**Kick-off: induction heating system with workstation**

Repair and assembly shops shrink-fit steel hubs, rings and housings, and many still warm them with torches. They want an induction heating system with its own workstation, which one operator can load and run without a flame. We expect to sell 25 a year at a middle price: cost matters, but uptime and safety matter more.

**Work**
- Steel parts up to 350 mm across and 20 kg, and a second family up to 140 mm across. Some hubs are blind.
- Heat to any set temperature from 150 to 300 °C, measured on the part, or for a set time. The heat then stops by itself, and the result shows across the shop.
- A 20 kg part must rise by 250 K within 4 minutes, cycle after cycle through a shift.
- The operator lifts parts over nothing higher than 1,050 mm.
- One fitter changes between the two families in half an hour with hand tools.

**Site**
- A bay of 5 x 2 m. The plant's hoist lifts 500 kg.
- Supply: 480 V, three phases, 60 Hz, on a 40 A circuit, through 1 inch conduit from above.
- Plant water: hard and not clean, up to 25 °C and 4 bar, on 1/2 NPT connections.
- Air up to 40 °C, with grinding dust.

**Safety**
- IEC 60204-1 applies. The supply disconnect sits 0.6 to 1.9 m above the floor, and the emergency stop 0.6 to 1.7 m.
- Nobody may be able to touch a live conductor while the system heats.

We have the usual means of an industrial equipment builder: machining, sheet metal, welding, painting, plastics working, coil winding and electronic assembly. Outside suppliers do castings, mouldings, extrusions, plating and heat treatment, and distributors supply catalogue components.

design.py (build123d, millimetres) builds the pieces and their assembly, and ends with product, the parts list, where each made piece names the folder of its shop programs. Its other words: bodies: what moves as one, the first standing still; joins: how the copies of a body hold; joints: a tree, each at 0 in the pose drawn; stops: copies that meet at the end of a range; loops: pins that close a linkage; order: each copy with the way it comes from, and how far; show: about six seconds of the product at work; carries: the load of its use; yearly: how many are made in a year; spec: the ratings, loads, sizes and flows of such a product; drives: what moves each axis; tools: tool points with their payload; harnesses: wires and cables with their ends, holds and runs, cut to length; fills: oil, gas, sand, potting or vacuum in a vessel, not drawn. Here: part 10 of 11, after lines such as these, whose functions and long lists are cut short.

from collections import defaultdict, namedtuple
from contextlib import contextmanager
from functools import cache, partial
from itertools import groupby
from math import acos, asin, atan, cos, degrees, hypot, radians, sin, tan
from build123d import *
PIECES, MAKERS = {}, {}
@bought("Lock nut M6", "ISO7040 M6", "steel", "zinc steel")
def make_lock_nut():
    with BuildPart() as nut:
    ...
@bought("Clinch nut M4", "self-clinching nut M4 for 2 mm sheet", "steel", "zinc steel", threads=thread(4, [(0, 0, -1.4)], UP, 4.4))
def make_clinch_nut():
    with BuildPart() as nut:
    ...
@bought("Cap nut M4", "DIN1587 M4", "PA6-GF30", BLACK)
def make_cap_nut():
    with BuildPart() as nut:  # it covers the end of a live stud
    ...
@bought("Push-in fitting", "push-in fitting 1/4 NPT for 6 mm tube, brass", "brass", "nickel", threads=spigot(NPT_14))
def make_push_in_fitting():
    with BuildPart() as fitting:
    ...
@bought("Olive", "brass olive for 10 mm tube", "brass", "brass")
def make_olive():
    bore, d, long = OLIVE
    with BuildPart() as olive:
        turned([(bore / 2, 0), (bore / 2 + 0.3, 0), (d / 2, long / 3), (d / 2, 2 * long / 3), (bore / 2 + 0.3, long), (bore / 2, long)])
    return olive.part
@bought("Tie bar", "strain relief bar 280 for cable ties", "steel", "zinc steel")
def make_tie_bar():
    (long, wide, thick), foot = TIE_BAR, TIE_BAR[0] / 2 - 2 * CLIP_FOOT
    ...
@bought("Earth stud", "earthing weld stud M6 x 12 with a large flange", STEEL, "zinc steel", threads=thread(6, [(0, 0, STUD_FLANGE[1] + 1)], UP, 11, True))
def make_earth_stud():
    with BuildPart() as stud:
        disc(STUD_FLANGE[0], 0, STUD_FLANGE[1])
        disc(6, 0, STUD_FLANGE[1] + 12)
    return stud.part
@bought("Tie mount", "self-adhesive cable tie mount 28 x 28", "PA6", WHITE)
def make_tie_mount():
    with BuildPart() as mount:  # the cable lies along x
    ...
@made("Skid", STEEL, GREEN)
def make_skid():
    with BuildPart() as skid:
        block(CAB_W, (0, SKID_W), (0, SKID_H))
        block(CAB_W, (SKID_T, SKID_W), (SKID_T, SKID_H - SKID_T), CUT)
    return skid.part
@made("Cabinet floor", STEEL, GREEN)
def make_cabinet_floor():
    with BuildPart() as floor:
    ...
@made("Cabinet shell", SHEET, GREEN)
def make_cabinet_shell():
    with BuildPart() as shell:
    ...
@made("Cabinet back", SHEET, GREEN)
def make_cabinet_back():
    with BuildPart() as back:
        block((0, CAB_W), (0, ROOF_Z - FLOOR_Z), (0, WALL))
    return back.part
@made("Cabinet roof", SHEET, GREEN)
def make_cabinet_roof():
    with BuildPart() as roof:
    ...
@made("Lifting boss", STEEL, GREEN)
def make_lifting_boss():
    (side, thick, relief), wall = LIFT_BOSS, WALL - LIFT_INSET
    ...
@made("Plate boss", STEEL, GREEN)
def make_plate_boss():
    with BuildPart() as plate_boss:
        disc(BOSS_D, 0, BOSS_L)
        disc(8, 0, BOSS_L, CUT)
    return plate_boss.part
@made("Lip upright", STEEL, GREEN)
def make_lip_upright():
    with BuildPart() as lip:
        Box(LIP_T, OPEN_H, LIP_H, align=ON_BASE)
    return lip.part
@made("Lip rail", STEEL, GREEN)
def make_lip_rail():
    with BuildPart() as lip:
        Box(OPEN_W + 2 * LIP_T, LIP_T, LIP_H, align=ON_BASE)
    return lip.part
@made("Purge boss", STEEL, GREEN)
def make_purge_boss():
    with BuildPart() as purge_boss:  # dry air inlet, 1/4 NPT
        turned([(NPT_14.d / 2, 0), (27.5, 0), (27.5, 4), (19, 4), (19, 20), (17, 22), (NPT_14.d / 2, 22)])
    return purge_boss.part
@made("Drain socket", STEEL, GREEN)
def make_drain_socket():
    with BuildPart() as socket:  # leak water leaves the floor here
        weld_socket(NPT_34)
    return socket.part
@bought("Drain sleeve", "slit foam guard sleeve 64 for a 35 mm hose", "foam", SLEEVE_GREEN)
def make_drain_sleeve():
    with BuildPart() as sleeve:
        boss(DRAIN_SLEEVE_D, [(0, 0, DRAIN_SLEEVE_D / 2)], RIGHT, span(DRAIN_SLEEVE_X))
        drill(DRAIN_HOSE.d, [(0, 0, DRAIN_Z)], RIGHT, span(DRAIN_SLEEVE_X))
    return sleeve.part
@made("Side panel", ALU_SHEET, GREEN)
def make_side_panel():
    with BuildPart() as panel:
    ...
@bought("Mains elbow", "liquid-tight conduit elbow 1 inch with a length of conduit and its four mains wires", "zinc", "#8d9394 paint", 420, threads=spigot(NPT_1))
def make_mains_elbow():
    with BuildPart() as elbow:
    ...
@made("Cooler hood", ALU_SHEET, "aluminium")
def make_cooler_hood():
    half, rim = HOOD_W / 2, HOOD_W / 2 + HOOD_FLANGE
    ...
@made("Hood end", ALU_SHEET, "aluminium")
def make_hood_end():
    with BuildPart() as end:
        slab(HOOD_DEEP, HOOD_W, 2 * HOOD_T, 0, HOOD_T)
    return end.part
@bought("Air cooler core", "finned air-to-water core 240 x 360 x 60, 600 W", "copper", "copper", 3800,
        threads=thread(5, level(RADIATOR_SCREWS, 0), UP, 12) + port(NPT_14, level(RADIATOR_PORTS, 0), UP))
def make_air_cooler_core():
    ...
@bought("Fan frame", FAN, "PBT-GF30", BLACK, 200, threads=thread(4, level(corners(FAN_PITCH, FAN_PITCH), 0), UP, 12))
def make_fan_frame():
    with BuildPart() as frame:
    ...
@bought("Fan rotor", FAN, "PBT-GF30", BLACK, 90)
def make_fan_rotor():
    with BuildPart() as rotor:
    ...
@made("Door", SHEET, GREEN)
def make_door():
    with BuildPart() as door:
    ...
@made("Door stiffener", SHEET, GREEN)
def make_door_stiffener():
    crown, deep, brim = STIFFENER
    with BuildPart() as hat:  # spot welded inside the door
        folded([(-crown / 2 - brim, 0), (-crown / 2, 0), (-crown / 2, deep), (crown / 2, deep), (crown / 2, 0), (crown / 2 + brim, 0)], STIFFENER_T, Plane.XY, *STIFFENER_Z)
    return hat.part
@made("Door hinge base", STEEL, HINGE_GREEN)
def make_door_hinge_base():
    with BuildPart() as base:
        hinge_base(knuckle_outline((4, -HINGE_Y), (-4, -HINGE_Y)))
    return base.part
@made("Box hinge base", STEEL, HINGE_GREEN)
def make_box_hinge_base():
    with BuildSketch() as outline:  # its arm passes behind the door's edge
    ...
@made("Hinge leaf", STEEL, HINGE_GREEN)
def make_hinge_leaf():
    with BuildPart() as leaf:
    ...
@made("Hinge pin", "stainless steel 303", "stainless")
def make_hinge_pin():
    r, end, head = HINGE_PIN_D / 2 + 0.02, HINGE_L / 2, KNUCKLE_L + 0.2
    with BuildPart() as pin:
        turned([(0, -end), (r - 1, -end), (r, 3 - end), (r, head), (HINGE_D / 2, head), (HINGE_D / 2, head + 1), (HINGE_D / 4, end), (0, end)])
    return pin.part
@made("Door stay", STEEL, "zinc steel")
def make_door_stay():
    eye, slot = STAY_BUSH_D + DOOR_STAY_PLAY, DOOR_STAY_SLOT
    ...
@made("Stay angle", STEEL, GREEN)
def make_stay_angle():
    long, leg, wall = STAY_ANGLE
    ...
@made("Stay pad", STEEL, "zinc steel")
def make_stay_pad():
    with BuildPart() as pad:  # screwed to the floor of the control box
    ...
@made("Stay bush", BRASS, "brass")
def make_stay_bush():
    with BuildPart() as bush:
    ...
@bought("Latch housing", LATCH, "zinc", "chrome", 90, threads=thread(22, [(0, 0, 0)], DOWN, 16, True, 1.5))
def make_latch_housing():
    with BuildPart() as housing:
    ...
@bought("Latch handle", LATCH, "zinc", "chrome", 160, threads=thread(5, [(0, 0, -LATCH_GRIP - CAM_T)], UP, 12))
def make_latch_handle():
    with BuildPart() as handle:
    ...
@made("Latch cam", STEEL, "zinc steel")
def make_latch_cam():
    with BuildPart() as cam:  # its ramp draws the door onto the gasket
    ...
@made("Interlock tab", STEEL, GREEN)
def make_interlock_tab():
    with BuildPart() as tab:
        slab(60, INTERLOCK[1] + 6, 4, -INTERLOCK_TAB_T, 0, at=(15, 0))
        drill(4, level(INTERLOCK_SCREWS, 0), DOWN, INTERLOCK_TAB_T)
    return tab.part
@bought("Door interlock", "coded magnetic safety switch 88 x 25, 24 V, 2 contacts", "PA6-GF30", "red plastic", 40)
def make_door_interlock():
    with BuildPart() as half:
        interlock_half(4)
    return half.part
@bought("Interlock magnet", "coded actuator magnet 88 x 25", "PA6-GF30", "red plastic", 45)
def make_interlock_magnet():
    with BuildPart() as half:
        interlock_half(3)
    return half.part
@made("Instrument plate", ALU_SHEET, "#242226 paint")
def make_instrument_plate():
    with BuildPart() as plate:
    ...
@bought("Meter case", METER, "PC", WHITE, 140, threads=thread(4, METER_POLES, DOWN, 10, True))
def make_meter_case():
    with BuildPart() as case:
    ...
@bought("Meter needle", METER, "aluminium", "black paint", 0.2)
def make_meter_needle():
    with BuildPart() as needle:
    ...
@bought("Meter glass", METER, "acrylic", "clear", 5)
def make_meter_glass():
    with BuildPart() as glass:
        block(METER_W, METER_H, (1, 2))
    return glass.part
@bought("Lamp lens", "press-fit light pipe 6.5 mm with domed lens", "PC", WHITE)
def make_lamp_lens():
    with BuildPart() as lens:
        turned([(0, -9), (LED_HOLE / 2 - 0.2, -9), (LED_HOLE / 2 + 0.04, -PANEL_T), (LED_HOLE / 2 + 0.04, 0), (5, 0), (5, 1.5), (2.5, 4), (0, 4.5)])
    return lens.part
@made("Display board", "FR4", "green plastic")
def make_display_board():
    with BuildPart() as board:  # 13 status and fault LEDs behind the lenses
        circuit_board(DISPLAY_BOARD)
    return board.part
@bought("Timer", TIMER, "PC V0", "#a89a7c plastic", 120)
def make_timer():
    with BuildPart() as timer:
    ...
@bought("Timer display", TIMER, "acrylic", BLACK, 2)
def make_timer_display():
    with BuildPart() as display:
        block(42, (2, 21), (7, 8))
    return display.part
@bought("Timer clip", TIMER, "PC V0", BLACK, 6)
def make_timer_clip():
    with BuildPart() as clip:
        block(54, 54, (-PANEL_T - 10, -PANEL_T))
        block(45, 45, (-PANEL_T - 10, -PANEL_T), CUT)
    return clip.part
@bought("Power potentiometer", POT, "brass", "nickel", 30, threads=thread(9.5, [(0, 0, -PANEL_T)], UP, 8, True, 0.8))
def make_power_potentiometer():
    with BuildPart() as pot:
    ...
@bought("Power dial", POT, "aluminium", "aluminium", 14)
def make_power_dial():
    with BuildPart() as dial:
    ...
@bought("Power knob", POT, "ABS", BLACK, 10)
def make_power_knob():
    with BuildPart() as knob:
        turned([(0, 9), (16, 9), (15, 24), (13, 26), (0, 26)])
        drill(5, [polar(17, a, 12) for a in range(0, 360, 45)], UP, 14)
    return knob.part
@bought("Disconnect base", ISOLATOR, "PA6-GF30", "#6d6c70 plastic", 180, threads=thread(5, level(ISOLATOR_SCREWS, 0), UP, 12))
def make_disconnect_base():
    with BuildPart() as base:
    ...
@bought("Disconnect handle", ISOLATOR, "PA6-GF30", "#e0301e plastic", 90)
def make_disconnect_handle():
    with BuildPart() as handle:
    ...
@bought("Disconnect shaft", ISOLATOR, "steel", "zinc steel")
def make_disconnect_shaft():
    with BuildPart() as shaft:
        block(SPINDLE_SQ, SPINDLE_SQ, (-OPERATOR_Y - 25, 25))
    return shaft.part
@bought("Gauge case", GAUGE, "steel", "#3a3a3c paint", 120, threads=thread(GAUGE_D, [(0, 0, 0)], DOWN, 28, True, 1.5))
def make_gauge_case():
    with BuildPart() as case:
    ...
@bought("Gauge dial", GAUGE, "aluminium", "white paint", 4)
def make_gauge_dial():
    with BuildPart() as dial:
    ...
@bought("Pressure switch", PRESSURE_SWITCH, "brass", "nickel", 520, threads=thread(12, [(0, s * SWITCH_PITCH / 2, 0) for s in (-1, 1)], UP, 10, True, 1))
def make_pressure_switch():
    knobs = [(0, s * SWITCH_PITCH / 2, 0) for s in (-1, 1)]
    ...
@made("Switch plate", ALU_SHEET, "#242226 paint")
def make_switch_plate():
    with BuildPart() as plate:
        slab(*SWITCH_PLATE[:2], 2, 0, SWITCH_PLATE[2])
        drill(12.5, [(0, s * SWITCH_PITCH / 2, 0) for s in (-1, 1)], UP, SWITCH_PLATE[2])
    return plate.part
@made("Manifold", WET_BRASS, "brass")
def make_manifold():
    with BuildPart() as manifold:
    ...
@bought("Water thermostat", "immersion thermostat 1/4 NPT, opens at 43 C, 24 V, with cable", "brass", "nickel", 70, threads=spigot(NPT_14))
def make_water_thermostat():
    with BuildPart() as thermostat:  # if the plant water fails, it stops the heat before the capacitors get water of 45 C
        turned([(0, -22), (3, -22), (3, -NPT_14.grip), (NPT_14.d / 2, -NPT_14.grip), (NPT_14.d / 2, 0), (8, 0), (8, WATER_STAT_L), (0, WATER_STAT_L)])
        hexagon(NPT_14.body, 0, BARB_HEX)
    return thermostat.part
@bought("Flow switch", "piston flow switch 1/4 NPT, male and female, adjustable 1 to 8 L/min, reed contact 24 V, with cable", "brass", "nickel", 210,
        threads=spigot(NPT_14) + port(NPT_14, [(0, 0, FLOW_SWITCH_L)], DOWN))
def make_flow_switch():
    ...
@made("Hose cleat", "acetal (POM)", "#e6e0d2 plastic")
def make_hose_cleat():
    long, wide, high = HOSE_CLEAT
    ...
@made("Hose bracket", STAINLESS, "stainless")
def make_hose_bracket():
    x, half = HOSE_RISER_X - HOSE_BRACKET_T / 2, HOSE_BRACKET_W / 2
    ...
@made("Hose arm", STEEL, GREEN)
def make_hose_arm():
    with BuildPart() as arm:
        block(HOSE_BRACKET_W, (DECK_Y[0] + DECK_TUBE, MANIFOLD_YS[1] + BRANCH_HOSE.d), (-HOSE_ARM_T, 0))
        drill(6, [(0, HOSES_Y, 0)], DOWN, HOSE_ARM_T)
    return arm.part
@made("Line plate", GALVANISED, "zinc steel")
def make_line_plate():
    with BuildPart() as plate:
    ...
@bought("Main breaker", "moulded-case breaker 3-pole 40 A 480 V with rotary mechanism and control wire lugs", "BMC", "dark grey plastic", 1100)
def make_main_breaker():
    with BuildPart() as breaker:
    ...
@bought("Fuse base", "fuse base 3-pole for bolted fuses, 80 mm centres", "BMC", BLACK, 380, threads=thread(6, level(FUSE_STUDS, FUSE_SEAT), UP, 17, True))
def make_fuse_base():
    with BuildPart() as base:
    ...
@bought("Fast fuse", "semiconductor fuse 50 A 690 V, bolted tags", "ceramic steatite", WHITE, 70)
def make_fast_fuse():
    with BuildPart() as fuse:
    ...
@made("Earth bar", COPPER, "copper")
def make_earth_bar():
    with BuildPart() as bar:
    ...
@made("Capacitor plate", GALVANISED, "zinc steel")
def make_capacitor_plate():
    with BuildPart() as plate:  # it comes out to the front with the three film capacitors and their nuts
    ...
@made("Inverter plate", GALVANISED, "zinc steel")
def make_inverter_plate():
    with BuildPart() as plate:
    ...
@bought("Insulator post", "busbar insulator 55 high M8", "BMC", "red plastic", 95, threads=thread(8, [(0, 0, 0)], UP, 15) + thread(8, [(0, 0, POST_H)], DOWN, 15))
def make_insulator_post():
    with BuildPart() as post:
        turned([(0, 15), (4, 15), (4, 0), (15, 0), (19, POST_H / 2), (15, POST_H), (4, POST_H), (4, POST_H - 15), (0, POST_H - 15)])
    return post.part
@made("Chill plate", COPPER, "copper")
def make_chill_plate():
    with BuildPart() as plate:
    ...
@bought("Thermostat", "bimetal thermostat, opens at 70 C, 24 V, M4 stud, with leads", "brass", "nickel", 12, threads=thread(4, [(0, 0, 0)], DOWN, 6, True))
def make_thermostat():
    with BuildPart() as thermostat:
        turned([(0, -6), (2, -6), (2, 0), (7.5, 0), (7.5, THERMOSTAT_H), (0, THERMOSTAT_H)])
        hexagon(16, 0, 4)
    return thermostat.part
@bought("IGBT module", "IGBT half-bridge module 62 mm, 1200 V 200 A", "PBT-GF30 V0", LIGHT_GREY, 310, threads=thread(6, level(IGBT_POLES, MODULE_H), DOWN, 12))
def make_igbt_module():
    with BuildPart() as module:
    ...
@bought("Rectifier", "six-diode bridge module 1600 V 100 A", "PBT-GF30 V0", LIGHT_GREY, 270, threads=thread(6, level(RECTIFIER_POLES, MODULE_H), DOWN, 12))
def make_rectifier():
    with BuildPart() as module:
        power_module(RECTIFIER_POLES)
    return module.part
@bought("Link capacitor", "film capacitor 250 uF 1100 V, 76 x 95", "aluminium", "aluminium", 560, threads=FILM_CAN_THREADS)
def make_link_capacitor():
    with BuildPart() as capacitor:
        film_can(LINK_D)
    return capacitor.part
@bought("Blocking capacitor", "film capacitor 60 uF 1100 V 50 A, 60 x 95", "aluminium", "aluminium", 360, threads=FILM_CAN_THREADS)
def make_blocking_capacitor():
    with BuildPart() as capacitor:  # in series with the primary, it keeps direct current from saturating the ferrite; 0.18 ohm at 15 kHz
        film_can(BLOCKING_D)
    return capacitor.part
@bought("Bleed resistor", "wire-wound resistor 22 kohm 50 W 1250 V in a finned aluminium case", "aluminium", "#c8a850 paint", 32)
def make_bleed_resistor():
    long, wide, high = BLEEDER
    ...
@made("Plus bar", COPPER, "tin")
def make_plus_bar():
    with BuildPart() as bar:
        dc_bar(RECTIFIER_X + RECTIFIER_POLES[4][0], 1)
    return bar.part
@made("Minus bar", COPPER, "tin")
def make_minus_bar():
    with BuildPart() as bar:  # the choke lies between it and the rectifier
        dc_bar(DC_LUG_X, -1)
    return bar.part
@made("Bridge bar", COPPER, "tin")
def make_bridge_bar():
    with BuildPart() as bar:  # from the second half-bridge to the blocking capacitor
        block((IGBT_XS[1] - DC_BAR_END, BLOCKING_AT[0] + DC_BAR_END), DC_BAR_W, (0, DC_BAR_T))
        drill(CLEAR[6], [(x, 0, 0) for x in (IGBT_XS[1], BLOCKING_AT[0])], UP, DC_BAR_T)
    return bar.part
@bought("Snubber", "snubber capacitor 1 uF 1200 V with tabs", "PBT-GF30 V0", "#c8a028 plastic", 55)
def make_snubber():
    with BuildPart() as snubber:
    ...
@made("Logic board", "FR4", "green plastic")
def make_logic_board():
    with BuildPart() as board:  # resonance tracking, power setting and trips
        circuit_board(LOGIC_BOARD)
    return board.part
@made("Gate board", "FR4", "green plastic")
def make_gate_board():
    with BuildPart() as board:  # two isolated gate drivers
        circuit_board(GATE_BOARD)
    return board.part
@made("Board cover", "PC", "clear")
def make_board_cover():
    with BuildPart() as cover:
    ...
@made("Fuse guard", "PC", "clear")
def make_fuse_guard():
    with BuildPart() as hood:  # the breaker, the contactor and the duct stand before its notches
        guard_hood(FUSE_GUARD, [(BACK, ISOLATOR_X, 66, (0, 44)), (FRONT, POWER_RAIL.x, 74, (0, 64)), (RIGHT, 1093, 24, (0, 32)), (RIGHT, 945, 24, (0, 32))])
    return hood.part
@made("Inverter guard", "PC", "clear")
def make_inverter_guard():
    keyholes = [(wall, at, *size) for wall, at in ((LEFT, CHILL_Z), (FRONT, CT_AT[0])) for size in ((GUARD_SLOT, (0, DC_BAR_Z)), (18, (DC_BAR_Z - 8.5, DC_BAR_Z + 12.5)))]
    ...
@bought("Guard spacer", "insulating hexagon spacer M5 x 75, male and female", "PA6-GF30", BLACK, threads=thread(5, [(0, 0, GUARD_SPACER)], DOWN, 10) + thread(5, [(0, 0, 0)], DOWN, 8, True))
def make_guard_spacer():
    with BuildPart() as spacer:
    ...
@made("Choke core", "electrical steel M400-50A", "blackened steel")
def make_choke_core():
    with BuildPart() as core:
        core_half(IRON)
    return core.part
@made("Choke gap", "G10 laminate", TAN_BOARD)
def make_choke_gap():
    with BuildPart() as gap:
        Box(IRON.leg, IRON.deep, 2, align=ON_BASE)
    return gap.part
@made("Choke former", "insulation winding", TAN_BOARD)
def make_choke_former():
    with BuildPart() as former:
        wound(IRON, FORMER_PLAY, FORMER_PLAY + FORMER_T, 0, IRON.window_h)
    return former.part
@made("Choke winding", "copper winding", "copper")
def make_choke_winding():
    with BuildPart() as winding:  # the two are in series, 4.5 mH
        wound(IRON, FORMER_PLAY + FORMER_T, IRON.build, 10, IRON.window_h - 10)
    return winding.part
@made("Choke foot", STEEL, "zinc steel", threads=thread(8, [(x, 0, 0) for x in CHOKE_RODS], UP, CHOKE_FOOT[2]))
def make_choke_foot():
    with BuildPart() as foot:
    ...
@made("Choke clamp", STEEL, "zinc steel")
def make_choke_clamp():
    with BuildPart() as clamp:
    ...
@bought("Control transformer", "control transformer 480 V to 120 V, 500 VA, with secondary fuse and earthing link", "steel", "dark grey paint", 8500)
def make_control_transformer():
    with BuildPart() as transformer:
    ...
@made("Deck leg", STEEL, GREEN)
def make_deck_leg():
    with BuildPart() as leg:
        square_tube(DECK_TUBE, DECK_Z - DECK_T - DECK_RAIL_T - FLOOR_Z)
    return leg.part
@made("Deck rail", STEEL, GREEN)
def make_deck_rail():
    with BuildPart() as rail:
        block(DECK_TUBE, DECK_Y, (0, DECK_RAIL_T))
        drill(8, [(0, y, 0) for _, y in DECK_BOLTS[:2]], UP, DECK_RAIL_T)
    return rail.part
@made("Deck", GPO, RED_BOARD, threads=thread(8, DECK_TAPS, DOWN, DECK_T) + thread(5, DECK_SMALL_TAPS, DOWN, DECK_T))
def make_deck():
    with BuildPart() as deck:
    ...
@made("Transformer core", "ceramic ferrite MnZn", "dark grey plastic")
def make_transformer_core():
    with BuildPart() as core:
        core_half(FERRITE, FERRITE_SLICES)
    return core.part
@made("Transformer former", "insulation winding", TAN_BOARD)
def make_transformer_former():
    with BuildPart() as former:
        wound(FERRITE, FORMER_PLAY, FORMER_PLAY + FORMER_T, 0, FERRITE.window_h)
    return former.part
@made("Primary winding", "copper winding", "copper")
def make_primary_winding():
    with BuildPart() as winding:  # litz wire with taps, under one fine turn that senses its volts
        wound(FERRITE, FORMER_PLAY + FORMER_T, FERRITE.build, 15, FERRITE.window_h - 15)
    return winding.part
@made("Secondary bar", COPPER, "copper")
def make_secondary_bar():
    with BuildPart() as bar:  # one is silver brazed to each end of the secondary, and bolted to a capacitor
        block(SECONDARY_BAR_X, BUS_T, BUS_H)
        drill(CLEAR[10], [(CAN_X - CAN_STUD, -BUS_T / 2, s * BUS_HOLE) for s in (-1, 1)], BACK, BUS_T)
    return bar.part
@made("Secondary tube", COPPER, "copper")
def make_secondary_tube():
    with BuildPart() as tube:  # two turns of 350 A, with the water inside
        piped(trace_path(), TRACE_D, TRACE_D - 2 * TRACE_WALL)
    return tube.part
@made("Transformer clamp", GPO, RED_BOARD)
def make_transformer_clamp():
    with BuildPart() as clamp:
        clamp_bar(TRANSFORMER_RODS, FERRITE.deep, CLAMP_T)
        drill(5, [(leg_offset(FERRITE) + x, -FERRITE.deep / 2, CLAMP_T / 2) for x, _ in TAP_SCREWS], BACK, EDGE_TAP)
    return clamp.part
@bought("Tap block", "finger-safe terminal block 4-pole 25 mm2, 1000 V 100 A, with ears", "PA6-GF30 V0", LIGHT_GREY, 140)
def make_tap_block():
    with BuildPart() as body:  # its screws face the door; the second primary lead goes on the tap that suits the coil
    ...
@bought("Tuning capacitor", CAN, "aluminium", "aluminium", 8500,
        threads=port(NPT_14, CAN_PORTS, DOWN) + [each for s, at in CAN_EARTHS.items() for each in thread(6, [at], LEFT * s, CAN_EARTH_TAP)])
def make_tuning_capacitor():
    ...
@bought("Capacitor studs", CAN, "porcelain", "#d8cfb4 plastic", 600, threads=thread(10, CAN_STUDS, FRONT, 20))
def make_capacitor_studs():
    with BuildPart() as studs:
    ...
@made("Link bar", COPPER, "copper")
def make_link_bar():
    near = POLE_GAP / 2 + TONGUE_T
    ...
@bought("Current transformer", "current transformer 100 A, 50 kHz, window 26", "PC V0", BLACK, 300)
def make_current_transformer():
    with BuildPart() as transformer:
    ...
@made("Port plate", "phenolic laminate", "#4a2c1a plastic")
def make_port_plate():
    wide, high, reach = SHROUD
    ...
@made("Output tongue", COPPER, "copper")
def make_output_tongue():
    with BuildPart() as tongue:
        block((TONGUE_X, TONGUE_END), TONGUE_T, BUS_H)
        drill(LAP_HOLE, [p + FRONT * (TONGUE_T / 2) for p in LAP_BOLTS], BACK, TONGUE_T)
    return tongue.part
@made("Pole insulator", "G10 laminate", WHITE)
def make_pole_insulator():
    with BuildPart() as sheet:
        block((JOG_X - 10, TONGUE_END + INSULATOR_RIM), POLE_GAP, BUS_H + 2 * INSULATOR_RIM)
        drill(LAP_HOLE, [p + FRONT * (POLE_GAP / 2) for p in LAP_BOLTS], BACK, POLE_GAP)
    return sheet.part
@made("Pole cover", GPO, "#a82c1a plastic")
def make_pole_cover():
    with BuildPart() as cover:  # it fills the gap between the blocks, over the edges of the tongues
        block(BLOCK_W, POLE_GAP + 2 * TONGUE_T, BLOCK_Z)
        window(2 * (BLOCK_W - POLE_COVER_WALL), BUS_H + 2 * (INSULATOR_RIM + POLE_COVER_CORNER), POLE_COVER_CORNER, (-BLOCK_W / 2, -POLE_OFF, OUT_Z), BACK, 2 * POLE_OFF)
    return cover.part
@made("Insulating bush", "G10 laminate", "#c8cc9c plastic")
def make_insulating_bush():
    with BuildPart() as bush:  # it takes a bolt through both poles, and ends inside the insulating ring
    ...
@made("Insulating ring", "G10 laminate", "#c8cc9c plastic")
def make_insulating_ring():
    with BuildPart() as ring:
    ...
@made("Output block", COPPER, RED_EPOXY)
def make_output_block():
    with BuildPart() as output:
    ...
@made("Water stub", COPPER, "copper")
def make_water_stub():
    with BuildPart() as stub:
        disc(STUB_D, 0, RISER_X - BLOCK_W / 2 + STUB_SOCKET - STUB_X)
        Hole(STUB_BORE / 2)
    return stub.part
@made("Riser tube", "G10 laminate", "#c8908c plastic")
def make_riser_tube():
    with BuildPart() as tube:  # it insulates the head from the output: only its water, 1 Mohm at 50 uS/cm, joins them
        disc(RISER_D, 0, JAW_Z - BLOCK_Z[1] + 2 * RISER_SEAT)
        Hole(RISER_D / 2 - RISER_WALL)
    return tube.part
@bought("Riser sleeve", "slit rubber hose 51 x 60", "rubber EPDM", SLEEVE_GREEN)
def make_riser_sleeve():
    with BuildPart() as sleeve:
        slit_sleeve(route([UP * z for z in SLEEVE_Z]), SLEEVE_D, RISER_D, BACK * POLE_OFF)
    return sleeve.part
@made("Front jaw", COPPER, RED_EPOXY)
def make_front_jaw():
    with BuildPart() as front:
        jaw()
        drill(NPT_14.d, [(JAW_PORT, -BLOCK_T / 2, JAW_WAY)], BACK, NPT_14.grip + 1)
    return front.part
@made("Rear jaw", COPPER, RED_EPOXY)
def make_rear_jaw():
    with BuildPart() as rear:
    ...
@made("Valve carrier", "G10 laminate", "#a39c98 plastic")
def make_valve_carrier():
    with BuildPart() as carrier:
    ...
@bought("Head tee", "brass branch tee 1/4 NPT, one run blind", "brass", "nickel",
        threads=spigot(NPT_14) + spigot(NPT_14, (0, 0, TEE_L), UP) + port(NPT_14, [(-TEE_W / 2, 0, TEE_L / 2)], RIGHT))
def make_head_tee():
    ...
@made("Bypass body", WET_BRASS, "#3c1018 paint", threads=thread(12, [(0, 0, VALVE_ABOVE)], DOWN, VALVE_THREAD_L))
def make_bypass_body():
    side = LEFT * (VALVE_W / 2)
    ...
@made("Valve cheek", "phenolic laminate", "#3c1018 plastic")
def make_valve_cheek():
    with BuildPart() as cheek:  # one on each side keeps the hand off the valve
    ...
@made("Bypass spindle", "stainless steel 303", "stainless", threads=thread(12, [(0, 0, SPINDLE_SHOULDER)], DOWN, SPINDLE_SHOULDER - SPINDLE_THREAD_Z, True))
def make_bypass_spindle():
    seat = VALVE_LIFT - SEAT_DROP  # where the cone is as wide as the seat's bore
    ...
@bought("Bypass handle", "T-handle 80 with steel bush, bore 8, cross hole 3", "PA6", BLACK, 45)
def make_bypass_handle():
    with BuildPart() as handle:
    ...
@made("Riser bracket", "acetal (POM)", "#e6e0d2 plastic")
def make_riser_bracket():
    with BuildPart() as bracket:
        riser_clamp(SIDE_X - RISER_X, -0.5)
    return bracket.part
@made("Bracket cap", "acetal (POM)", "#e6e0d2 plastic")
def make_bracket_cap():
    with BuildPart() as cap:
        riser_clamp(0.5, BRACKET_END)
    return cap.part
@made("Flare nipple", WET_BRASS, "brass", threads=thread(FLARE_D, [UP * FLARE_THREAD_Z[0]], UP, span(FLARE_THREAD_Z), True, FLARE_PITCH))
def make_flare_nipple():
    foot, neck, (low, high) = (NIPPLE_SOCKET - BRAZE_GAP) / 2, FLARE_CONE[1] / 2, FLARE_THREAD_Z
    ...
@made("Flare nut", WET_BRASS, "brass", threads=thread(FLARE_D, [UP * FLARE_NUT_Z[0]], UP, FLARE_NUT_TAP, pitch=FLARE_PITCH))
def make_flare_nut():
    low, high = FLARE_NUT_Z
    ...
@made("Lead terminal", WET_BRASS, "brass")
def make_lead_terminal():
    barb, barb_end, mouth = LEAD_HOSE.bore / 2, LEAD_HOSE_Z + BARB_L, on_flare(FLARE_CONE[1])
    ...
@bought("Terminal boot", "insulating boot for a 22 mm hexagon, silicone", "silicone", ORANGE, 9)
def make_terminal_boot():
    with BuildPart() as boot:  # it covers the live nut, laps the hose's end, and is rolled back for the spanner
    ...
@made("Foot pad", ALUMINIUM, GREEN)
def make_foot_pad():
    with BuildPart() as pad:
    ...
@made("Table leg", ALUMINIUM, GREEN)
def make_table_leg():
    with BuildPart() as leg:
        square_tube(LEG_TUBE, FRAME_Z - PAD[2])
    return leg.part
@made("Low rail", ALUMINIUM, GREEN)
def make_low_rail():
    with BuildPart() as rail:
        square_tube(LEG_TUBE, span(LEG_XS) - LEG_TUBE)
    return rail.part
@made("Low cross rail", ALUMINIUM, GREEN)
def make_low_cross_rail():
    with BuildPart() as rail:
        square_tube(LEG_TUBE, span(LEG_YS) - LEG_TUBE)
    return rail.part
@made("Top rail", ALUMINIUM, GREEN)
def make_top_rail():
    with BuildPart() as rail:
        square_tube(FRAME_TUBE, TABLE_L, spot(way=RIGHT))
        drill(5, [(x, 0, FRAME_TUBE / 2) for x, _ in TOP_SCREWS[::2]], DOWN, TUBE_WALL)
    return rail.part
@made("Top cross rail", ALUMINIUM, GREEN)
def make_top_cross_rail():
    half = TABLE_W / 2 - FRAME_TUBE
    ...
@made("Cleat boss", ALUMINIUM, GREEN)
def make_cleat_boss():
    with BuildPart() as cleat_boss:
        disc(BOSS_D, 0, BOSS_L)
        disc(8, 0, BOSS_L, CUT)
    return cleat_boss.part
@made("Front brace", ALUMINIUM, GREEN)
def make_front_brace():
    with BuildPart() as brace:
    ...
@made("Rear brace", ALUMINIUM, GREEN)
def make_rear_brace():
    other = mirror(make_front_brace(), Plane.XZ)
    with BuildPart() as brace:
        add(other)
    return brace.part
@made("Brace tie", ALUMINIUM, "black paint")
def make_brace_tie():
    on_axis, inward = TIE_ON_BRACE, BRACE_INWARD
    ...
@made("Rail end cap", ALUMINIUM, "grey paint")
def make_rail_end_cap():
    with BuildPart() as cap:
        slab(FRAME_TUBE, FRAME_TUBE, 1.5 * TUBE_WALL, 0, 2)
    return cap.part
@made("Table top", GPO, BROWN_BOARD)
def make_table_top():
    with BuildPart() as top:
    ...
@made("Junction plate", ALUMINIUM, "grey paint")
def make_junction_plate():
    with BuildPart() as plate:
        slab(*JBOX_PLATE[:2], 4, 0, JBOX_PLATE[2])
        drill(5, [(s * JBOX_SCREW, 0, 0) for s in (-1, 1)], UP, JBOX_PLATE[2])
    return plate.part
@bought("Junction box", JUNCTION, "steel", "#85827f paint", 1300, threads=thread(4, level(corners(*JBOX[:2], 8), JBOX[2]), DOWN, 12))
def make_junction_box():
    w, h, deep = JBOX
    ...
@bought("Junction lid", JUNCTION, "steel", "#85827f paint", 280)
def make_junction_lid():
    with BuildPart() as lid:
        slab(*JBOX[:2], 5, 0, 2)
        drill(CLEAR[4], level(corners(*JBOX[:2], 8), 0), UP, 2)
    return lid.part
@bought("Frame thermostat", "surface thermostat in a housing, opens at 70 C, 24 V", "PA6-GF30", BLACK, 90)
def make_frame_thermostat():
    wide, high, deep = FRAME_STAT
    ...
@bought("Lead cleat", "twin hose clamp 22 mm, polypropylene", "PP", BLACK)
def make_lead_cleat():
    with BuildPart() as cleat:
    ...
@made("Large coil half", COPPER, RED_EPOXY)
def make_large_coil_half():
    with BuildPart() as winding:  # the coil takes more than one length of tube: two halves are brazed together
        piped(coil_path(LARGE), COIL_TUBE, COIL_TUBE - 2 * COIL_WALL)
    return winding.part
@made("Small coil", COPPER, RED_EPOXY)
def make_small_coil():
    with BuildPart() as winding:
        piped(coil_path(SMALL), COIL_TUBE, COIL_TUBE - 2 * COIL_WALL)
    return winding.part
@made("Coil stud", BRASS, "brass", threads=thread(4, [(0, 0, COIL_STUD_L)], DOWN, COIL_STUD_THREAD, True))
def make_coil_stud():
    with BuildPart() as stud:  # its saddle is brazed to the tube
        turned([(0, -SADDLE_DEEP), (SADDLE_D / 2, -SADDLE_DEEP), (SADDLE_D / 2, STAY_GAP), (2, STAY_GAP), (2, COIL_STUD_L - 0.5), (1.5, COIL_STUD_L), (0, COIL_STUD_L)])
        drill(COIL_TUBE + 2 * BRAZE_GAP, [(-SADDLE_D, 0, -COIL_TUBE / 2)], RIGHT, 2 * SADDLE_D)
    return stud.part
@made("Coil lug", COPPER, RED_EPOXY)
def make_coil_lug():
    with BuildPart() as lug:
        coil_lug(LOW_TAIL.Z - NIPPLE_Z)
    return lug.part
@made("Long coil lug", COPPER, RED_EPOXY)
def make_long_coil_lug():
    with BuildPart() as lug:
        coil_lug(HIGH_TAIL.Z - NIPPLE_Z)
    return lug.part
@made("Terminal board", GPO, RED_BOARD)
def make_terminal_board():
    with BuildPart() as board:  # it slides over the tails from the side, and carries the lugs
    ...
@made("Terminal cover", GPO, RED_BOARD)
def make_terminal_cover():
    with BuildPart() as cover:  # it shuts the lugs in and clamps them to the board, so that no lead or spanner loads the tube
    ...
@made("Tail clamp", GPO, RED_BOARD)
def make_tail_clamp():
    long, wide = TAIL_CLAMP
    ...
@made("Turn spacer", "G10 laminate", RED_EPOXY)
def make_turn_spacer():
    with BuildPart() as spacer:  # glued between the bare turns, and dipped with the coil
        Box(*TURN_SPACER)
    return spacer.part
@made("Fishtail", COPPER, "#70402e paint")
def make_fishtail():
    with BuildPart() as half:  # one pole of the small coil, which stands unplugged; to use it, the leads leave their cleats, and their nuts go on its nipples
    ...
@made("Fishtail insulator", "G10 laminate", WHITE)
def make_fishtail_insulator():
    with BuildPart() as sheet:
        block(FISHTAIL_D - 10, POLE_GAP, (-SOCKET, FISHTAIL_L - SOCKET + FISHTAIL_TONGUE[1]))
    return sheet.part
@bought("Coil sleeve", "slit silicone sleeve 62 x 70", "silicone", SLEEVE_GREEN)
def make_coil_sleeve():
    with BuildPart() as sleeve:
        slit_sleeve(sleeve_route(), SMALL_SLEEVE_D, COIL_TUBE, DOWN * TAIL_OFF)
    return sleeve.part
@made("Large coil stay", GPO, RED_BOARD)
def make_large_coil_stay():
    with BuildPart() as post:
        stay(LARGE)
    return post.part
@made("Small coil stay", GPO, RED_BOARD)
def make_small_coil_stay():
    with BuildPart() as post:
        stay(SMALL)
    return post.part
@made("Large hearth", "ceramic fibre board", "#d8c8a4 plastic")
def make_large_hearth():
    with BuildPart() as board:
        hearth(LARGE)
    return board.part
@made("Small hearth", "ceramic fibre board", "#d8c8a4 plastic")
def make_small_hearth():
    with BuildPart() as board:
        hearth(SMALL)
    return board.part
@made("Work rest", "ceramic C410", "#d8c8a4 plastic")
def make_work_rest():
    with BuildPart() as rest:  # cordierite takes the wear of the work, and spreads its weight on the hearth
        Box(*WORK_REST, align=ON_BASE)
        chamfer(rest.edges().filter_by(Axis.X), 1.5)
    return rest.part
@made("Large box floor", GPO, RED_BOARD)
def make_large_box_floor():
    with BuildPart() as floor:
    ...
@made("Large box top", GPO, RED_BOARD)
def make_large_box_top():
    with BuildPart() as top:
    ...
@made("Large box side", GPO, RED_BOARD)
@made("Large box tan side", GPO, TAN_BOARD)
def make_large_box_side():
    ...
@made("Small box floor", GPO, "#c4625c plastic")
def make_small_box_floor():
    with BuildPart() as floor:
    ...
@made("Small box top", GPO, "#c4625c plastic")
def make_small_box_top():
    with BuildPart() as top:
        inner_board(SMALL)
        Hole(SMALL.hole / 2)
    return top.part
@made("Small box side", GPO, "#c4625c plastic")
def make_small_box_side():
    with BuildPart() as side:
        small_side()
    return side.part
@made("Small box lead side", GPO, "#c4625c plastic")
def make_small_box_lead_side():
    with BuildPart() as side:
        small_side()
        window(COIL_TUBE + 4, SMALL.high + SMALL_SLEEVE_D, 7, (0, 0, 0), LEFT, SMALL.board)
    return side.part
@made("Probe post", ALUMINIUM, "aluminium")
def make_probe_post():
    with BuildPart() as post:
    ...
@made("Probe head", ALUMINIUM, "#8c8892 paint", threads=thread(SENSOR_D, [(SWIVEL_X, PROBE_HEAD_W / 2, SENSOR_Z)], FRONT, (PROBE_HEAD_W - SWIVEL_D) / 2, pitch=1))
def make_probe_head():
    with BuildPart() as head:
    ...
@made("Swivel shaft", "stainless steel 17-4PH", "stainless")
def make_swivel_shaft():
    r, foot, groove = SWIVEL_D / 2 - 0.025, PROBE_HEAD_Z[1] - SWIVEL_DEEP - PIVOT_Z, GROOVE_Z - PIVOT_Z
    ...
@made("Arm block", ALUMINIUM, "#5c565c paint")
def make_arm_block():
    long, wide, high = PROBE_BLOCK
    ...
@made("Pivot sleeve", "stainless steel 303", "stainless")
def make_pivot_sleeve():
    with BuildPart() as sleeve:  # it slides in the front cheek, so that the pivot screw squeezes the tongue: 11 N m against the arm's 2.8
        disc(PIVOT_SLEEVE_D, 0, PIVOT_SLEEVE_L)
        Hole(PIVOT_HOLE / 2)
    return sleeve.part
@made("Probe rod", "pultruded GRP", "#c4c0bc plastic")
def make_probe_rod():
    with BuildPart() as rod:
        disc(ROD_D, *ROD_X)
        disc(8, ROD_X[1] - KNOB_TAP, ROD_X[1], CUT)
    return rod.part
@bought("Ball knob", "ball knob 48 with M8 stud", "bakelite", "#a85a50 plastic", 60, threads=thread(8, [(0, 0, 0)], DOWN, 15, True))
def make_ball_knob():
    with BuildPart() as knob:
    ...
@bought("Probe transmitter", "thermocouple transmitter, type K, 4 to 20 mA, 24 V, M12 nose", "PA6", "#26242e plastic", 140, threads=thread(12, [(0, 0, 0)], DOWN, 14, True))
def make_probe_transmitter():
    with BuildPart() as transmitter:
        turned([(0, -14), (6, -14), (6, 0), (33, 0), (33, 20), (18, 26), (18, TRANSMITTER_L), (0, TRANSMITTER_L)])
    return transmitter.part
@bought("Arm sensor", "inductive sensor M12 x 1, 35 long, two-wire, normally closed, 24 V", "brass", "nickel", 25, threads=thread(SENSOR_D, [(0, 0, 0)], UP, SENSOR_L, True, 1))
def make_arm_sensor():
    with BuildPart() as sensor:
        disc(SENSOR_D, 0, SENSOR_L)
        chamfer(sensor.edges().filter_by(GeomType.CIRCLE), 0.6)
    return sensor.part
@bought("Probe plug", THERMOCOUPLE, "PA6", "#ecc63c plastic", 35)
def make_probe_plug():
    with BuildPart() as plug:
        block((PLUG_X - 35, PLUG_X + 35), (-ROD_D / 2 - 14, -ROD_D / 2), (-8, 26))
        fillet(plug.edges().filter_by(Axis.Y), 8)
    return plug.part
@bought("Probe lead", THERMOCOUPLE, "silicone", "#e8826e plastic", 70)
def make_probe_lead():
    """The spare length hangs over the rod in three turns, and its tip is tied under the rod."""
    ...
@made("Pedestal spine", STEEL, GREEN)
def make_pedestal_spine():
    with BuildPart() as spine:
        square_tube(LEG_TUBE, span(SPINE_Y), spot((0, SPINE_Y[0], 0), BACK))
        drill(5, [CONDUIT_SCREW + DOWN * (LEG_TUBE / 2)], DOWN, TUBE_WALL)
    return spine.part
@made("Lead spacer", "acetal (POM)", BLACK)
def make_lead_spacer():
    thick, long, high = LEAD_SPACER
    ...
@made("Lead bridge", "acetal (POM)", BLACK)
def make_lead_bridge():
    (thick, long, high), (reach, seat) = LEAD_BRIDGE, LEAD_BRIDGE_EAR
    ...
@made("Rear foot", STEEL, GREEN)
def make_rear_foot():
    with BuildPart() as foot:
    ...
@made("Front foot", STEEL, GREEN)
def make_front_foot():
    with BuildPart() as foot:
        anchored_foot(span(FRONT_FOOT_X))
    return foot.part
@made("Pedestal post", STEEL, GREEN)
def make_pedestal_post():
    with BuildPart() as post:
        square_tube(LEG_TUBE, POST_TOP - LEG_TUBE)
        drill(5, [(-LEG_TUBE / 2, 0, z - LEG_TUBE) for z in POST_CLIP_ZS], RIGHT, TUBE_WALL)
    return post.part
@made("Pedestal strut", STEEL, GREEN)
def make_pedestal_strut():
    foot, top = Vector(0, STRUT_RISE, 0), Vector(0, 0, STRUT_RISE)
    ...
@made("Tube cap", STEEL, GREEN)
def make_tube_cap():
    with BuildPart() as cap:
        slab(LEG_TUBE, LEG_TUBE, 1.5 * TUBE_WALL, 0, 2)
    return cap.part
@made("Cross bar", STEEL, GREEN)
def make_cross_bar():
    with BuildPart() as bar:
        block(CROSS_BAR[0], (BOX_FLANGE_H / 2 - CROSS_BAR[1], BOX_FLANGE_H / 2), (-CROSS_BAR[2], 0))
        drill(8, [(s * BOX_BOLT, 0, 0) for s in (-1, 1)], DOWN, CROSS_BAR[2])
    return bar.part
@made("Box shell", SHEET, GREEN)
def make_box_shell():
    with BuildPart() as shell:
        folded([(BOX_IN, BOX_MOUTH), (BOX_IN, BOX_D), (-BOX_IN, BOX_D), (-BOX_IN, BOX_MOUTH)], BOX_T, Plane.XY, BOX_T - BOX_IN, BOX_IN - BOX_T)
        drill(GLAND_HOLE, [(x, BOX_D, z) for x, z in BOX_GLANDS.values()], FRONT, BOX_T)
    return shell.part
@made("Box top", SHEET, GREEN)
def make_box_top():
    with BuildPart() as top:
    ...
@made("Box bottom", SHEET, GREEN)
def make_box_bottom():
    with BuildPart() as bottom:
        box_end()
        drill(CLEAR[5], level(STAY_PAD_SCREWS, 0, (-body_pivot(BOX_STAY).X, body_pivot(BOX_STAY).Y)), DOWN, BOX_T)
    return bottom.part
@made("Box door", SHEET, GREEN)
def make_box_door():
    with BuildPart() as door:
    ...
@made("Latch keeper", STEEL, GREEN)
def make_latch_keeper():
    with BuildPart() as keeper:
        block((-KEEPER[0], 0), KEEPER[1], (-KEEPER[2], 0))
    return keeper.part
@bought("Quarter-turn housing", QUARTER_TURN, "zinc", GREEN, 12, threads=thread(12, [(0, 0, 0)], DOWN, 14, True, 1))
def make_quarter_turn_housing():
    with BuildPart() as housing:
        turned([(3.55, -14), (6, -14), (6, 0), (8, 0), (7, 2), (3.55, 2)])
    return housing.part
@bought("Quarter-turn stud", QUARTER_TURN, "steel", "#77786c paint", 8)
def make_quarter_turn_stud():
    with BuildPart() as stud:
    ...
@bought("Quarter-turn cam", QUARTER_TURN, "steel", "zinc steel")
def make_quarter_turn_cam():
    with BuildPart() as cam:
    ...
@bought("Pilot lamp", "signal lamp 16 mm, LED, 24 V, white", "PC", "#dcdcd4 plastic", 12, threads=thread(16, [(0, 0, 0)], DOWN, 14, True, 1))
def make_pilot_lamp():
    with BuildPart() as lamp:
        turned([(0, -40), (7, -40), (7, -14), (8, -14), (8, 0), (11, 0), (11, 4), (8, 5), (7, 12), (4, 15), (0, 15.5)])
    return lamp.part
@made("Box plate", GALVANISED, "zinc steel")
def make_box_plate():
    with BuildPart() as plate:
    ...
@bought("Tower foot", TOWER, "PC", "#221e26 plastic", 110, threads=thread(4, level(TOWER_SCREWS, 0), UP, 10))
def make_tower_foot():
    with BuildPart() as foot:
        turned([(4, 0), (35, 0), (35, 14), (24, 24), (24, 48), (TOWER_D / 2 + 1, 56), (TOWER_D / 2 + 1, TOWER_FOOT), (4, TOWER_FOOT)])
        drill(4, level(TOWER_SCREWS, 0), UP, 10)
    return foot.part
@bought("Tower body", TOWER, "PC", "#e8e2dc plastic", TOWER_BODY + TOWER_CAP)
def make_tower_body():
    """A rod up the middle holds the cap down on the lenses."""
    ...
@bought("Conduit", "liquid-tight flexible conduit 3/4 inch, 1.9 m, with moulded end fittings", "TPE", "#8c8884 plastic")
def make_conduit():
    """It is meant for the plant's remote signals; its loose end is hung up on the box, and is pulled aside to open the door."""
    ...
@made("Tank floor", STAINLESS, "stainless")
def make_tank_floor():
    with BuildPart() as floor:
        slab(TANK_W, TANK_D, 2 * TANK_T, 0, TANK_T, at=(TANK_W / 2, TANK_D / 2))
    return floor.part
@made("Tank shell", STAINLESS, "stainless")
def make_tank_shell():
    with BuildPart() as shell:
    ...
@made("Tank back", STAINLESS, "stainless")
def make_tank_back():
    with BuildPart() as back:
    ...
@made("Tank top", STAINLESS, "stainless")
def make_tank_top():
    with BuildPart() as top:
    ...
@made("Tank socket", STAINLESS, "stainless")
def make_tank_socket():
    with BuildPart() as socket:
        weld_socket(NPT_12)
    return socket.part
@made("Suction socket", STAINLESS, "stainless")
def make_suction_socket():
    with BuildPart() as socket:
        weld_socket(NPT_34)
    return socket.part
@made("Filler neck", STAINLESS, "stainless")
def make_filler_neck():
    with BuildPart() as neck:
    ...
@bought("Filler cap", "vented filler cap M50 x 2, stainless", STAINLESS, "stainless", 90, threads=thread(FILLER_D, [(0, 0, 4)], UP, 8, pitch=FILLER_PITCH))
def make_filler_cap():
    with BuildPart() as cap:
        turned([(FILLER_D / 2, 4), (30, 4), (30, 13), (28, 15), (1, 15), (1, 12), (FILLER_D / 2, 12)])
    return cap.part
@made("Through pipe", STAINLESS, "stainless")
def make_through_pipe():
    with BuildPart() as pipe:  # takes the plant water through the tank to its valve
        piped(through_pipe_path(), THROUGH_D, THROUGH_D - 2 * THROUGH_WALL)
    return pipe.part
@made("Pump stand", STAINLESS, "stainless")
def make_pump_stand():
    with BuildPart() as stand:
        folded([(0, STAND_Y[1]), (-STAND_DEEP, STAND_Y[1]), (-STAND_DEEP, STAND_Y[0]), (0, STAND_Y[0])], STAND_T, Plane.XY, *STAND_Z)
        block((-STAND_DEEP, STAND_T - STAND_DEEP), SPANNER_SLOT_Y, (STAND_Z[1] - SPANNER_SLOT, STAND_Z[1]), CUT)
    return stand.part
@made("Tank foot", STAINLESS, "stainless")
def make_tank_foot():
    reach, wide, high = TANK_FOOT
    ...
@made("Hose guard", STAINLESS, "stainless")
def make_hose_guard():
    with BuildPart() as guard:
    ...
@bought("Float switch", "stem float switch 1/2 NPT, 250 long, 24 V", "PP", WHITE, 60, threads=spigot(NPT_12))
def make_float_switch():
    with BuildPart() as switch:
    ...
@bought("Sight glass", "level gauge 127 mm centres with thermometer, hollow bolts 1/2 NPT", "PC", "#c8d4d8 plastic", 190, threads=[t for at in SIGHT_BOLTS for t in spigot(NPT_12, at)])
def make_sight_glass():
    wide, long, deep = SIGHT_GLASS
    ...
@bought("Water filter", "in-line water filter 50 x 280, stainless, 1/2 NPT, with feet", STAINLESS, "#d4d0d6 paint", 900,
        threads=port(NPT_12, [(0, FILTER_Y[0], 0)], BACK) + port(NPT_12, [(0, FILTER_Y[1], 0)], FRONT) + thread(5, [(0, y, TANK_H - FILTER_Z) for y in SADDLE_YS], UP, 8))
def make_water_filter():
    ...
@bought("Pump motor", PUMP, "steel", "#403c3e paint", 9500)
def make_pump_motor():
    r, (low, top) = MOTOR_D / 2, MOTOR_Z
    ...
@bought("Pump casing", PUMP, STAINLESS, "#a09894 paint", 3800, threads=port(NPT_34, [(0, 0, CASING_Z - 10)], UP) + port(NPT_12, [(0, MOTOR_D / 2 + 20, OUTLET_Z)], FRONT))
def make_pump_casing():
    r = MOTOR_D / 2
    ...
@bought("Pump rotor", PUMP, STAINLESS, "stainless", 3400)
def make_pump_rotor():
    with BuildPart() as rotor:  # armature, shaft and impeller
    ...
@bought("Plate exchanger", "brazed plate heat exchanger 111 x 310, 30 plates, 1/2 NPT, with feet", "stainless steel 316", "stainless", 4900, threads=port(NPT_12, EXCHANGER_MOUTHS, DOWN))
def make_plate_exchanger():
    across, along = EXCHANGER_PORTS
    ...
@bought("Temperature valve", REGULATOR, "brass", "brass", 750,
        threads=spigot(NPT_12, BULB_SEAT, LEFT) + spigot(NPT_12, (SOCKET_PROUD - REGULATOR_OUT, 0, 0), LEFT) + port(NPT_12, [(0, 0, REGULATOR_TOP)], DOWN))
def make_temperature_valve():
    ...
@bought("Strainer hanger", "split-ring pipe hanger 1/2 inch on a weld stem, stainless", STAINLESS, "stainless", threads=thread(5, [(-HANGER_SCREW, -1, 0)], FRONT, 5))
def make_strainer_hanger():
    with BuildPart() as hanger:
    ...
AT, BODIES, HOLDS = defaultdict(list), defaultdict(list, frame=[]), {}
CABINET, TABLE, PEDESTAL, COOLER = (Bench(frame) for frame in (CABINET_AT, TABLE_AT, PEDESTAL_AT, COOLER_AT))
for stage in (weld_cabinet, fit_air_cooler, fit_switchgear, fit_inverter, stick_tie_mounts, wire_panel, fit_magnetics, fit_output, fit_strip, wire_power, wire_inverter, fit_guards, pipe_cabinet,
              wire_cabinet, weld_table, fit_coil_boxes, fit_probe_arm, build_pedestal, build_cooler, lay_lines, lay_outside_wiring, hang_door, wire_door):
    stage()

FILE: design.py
def copies(name):
    return [place * MAKERS[name]() for place in AT[name]]


if __name__ == "__main__":
    assembly = Compound(children=[
        *copies("Skid"),  # Skid
        *copies("Cabinet floor"),  # Cabinet floor
        *copies("Drain socket"),  # Drain socket
        *copies("Plate boss"),  # Plate boss
        *copies("Clinch stud M6x16"),  # Clinch stud M6x16
        *copies("Deck leg"),  # Deck leg
        *copies("Deck rail"),  # Deck rail
        *copies("Hose arm"),  # Hose arm
        *copies("Cabinet shell"),  # Cabinet shell
        *copies("Clinch nut M4"),  # Clinch nut M4
        *copies("Cabinet back"),  # Cabinet back
        *copies("Lifting boss"),  # Lifting boss
        *copies("Cabinet roof"),  # Cabinet roof
        *copies("Lip upright"),  # Lip upright
        *copies("Lip rail"),  # Lip rail
        *copies("Purge boss"),  # Purge boss
        *copies("Door hinge base"),  # Door hinge base
        *copies("Stay angle"),  # Stay angle
        *copies("Interlock tab"),  # Interlock tab
        *copies("Door interlock"),  # Door interlock
        *copies("Pan screw M4x10"),  # Pan screw M4x10
        *copies("Bolt M12x20"),  # Bolt M12x20
        *copies("Nut M6"),  # Nut M6
        *copies("Conical washer M6"),  # Conical washer M6
        *copies("Mains elbow"),  # Mains elbow
        *copies("Panel nut 33.4"),  # Panel nut 33.4
        *copies("Hose grommet"),  # Hose grommet
        *copies("Cable gland 7.5"),  # Cable gland 7.5
        *copies("Panel nut 20"),  # Panel nut 20
        *copies("Cable gland 10.2"),  # Cable gland 10.2
        *copies("Air cooler core"),  # Air cooler core
        *copies("Pan screw M5x12"),  # Pan screw M5x12
        *copies("Fan frame"),  # Fan frame
        *copies("Fan rotor"),  # Fan rotor
        *copies("Wire grommet"),  # Wire grommet
        *copies("Cooler hood"),  # Cooler hood
        *copies("Hood end"),  # Hood end
        *copies("Hose tail 0.25 in x 10"),  # Hose tail 0.25 in x 10
        *copies("Side panel"),  # Side panel
        *copies("Line plate"),  # Line plate
        *copies("Main breaker"),  # Main breaker
        *copies("Pan screw M5x16"),  # Pan screw M5x16
        *copies("Fuse base"),  # Fuse base
        *copies("Fast fuse"),  # Fast fuse
        *copies("Nut M6 brass"),  # Nut M6 brass
        *copies("Mounting rail 100"),  # Mounting rail 100
        *copies("Pan screw M5x8"),  # Pan screw M5x8
        *copies("End stop"),  # End stop
        *copies("Main contactor"),  # Main contactor
        *copies("Mounting rail 166"),  # Mounting rail 166
        *copies("Pump breaker"),  # Pump breaker
        *copies("Pump contactor"),  # Pump contactor
        *copies("Leakage monitor"),  # Leakage monitor
        *copies("Relay"),  # Relay
        *copies("Control breaker"),  # Control breaker
        *copies("Control supply"),  # Control supply
        *copies("Safety relay"),  # Safety relay
        *copies("Mounting rail 280"),  # Mounting rail 280
        *copies("Terminal strip"),  # Terminal strip
        *copies("Partition"),  # Partition
        *copies("Terminal"),  # Terminal
        *copies("Earth terminal"),  # Earth terminal
        *copies("Wire duct 715"),  # Wire duct 715
        *copies("Wire duct 250"),  # Wire duct 250
        *copies("Wire duct 150"),  # Wire duct 150
        *copies("Tie bar"),  # Tie bar
        *copies("Earth bar"),  # Earth bar
        *copies("Cap screw M8x16"),  # Cap screw M8x16
        *copies("Inverter plate"),  # Inverter plate
        *copies("Tie mount"),  # Tie mount
        *copies("Bleed resistor"),  # Bleed resistor
        *copies("Pan screw M3x6"),  # Pan screw M3x6
        *copies("Insulator post"),  # Insulator post
        *copies("Chill plate"),  # Chill plate
        *copies("Cap screw M8x30"),  # Cap screw M8x30
        *copies("Plug 0.25 in"),  # Plug 0.25 in
        *copies("Rectifier"),  # Rectifier
        *copies("IGBT module"),  # IGBT module
        *copies("Cap screw M6x16"),  # Cap screw M6x16
        *copies("Thermostat"),  # Thermostat
        *copies("Capacitor plate"),  # Capacitor plate
        *copies("Link capacitor"),  # Link capacitor
        *copies("Blocking capacitor"),  # Blocking capacitor
        *copies("Nut M12"),  # Nut M12
        *copies("Bridge bar"),  # Bridge bar
        *copies("Cap screw M6x12"),  # Cap screw M6x12
        *copies("Plus bar"),  # Plus bar
        *copies("Minus bar"),  # Minus bar
        *copies("Snubber"),  # Snubber
        *copies("Standoff M3x10"),  # Standoff M3x10
        *copies("Logic board"),  # Logic board
        *copies("Standoff M3x30"),  # Standoff M3x30
        *copies("Board cover"),  # Board cover
        *copies("Gate board"),  # Gate board
        *copies("Earth stud"),  # Earth stud
        *copies("Weld stud M6x12 aluminium"),  # Weld stud M6x12 aluminium
        *copies("Duct lid 715"),  # Duct lid 715
        *copies("Duct lid 250"),  # Duct lid 250
        *copies("Duct lid 150"),  # Duct lid 150
        *copies("Choke foot"),  # Choke foot
        *copies("Choke core"),  # Choke core
        *copies("Choke former"),  # Choke former
        *copies("Choke winding"),  # Choke winding
        *copies("Choke gap"),  # Choke gap
        *copies("Choke clamp"),  # Choke clamp
        *copies("Threaded rod M8x320 brass"),  # Threaded rod M8x320 brass
        *copies("Conical washer M8"),  # Conical washer M8
        *copies("Nut M8 brass"),  # Nut M8 brass
        *copies("Control transformer"),  # Control transformer
        *copies("Deck"),  # Deck
        *copies("Transformer core"),  # Transformer core
        *copies("Transformer former"),  # Transformer former
        *copies("Primary winding"),  # Primary winding
        *copies("Tuning capacitor"),  # Tuning capacitor
        *copies("Capacitor studs"),  # Capacitor studs
        *copies("Secondary tube"),  # Secondary tube
        *copies("Secondary bar"),  # Secondary bar
        *copies("Olive"),  # Olive
        *copies("Conical washer M10"),  # Conical washer M10
        *copies("Bolt M10x20 brass"),  # Bolt M10x20 brass
        *copies("Transformer clamp"),  # Transformer clamp
        *copies("Tap block"),  # Tap block
        *copies("Current transformer"),  # Current transformer
        *copies("Port plate"),  # Port plate
        *copies("Washer M6 large"),  # Washer M6 large
        *copies("Cap screw M6x25 brass"),  # Cap screw M6x25 brass
        *copies("Riser bracket"),  # Riser bracket
        *copies("Pole insulator"),  # Pole insulator
        *copies("Output block"),  # Output block
        *copies("Output tongue"),  # Output tongue
        *copies("Water stub"),  # Water stub
        *copies("Flare nipple"),  # Flare nipple
        *copies("Riser tube"),  # Riser tube
        *copies("Front jaw"),  # Front jaw
        *copies("Rear jaw"),  # Rear jaw
        *copies("Pole cover"),  # Pole cover
        *copies("Valve carrier"),  # Valve carrier
        *copies("Riser sleeve"),  # Riser sleeve
        *copies("Cable tie 60"),  # Cable tie 60
        *copies("Bracket cap"),  # Bracket cap
        *copies("Bolt M6x120 brass"),  # Bolt M6x120 brass
        *copies("Link bar"),  # Link bar
        *copies("Insulating bush"),  # Insulating bush
        *copies("Insulating ring"),  # Insulating ring
        *copies("Bolt M8x50 brass"),  # Bolt M8x50 brass
        *copies("Head tee"),  # Head tee
        *copies("Bypass body"),  # Bypass body
        *copies("Bypass spindle"),  # Bypass spindle
        *copies("Spindle seal"),  # Spindle seal
        *copies("Bypass handle"),  # Bypass handle
        *copies("Valve pin"),  # Valve pin
        *copies("Valve cheek"),  # Valve cheek
        *copies("Hose elbow 0.25 in x 10"),  # Hose elbow 0.25 in x 10
        *copies("Extension 0.25 in x 18"),  # Extension 0.25 in x 18
        *copies("Front jumper"),  # Front jumper
        *copies("Hose clip 20"),  # Hose clip 20
        *copies("Orifice hose tail 0.25 in x 10"),  # Orifice hose tail 0.25 in x 10
        *copies("Rear jumper"),  # Rear jumper
        *copies("Pressure switch"),  # Pressure switch
        *copies("Switch plate"),  # Switch plate
        *copies("Panel nut 12"),  # Panel nut 12
        *copies("Gauge case"),  # Gauge case
        *copies("Gauge dial"),  # Gauge dial
        *copies("Gauge glass"),  # Gauge glass
        *copies("Panel nut 62"),  # Panel nut 62
        *copies("Gauge tube"),  # Gauge tube
        *copies("Disconnect base"),  # Disconnect base
        *copies("Disconnect handle"),  # Disconnect handle
        *copies("Disconnect shaft"),  # Disconnect shaft
        *copies("Cable clip 5.3"),  # Cable clip 5.3
        *copies("Nut M4 brass"),  # Nut M4 brass
        *copies("Warning plate"),  # Warning plate
        *copies("Caution plate"),  # Caution plate
        *copies("Guard spacer"),  # Guard spacer
        *copies("Fuse guard"),  # Fuse guard
        *copies("Inverter guard"),  # Inverter guard
        *copies("Manifold"),  # Manifold
        *copies("Plug 0.5 in"),  # Plug 0.5 in
        *copies("Hose tail 0.5 in x 13"),  # Hose tail 0.5 in x 13
        *copies("Ball valve 0.25 in"),  # Ball valve 0.25 in
        *copies("Valve wings 0.25 in"),  # Valve wings 0.25 in
        *copies("Water thermostat"),  # Water thermostat
        *copies("Push-in fitting"),  # Push-in fitting
        *copies("Flow switch"),  # Flow switch
        *copies("Supply sense tube"),  # Supply sense tube
        *copies("Return sense tube"),  # Return sense tube
        *copies("Hose bracket"),  # Hose bracket
        *copies("Hose cleat"),  # Hose cleat
        *copies("Output feed"),  # Output feed
        *copies("Hose clip 17"),  # Hose clip 17
        *copies("Output return"),  # Output return
        *copies("Cap screw M6x55"),  # Cap screw M6x55
        *copies("Chill plate feed"),  # Chill plate feed
        *copies("Chill plate return"),  # Chill plate return
        *copies("Capacitor feed"),  # Capacitor feed
        *copies("Capacitor return"),  # Capacitor return
        *copies("Capacitor link"),  # Capacitor link
        *copies("Air cooler hose"),  # Air cooler hose
        *copies("Extension 0.75 in x 40"),  # Extension 0.75 in x 40
        *copies("Union 0.75 in x 70"),  # Union 0.75 in x 70
        *copies("Elbow 0.75 in"),  # Elbow 0.75 in
        *copies("Ball valve 0.75 in"),  # Ball valve 0.75 in
        *copies("Valve lever 0.75 in"),  # Valve lever 0.75 in
        *copies("Hose tail 0.75 in x 25"),  # Hose tail 0.75 in x 25
        *copies("Flush hose"),  # Flush hose
        *copies("Hose clip 35"),  # Hose clip 35
        *copies("Hose elbow 0.75 in x 25"),  # Hose elbow 0.75 in x 25
        *copies("Drain hose"),  # Drain hose
        *copies("Drain sleeve"),  # Drain sleeve
        *copies("Foot pad"),  # Foot pad
        *copies("Table leg"),  # Table leg
        *copies("Low rail"),  # Low rail
        *copies("Low cross rail"),  # Low cross rail
        *copies("Top rail"),  # Top rail
        *copies("Cleat boss"),  # Cleat boss
        *copies("Top cross rail"),  # Top cross rail
        *copies("Rail end cap"),  # Rail end cap
        *copies("Front brace"),  # Front brace
        *copies("Rear brace"),  # Rear brace
        *copies("Brace tie"),  # Brace tie
        *copies("Cable clip 7.5"),  # Cable clip 7.5
        *copies("Junction plate"),  # Junction plate
        *copies("Junction box"),  # Junction box
        *copies("Rating plate"),  # Rating plate
        *copies("Frame thermostat"),  # Frame thermostat
        *copies("Probe post"),  # Probe post
        *copies("Cap screw M6x90"),  # Cap screw M6x90
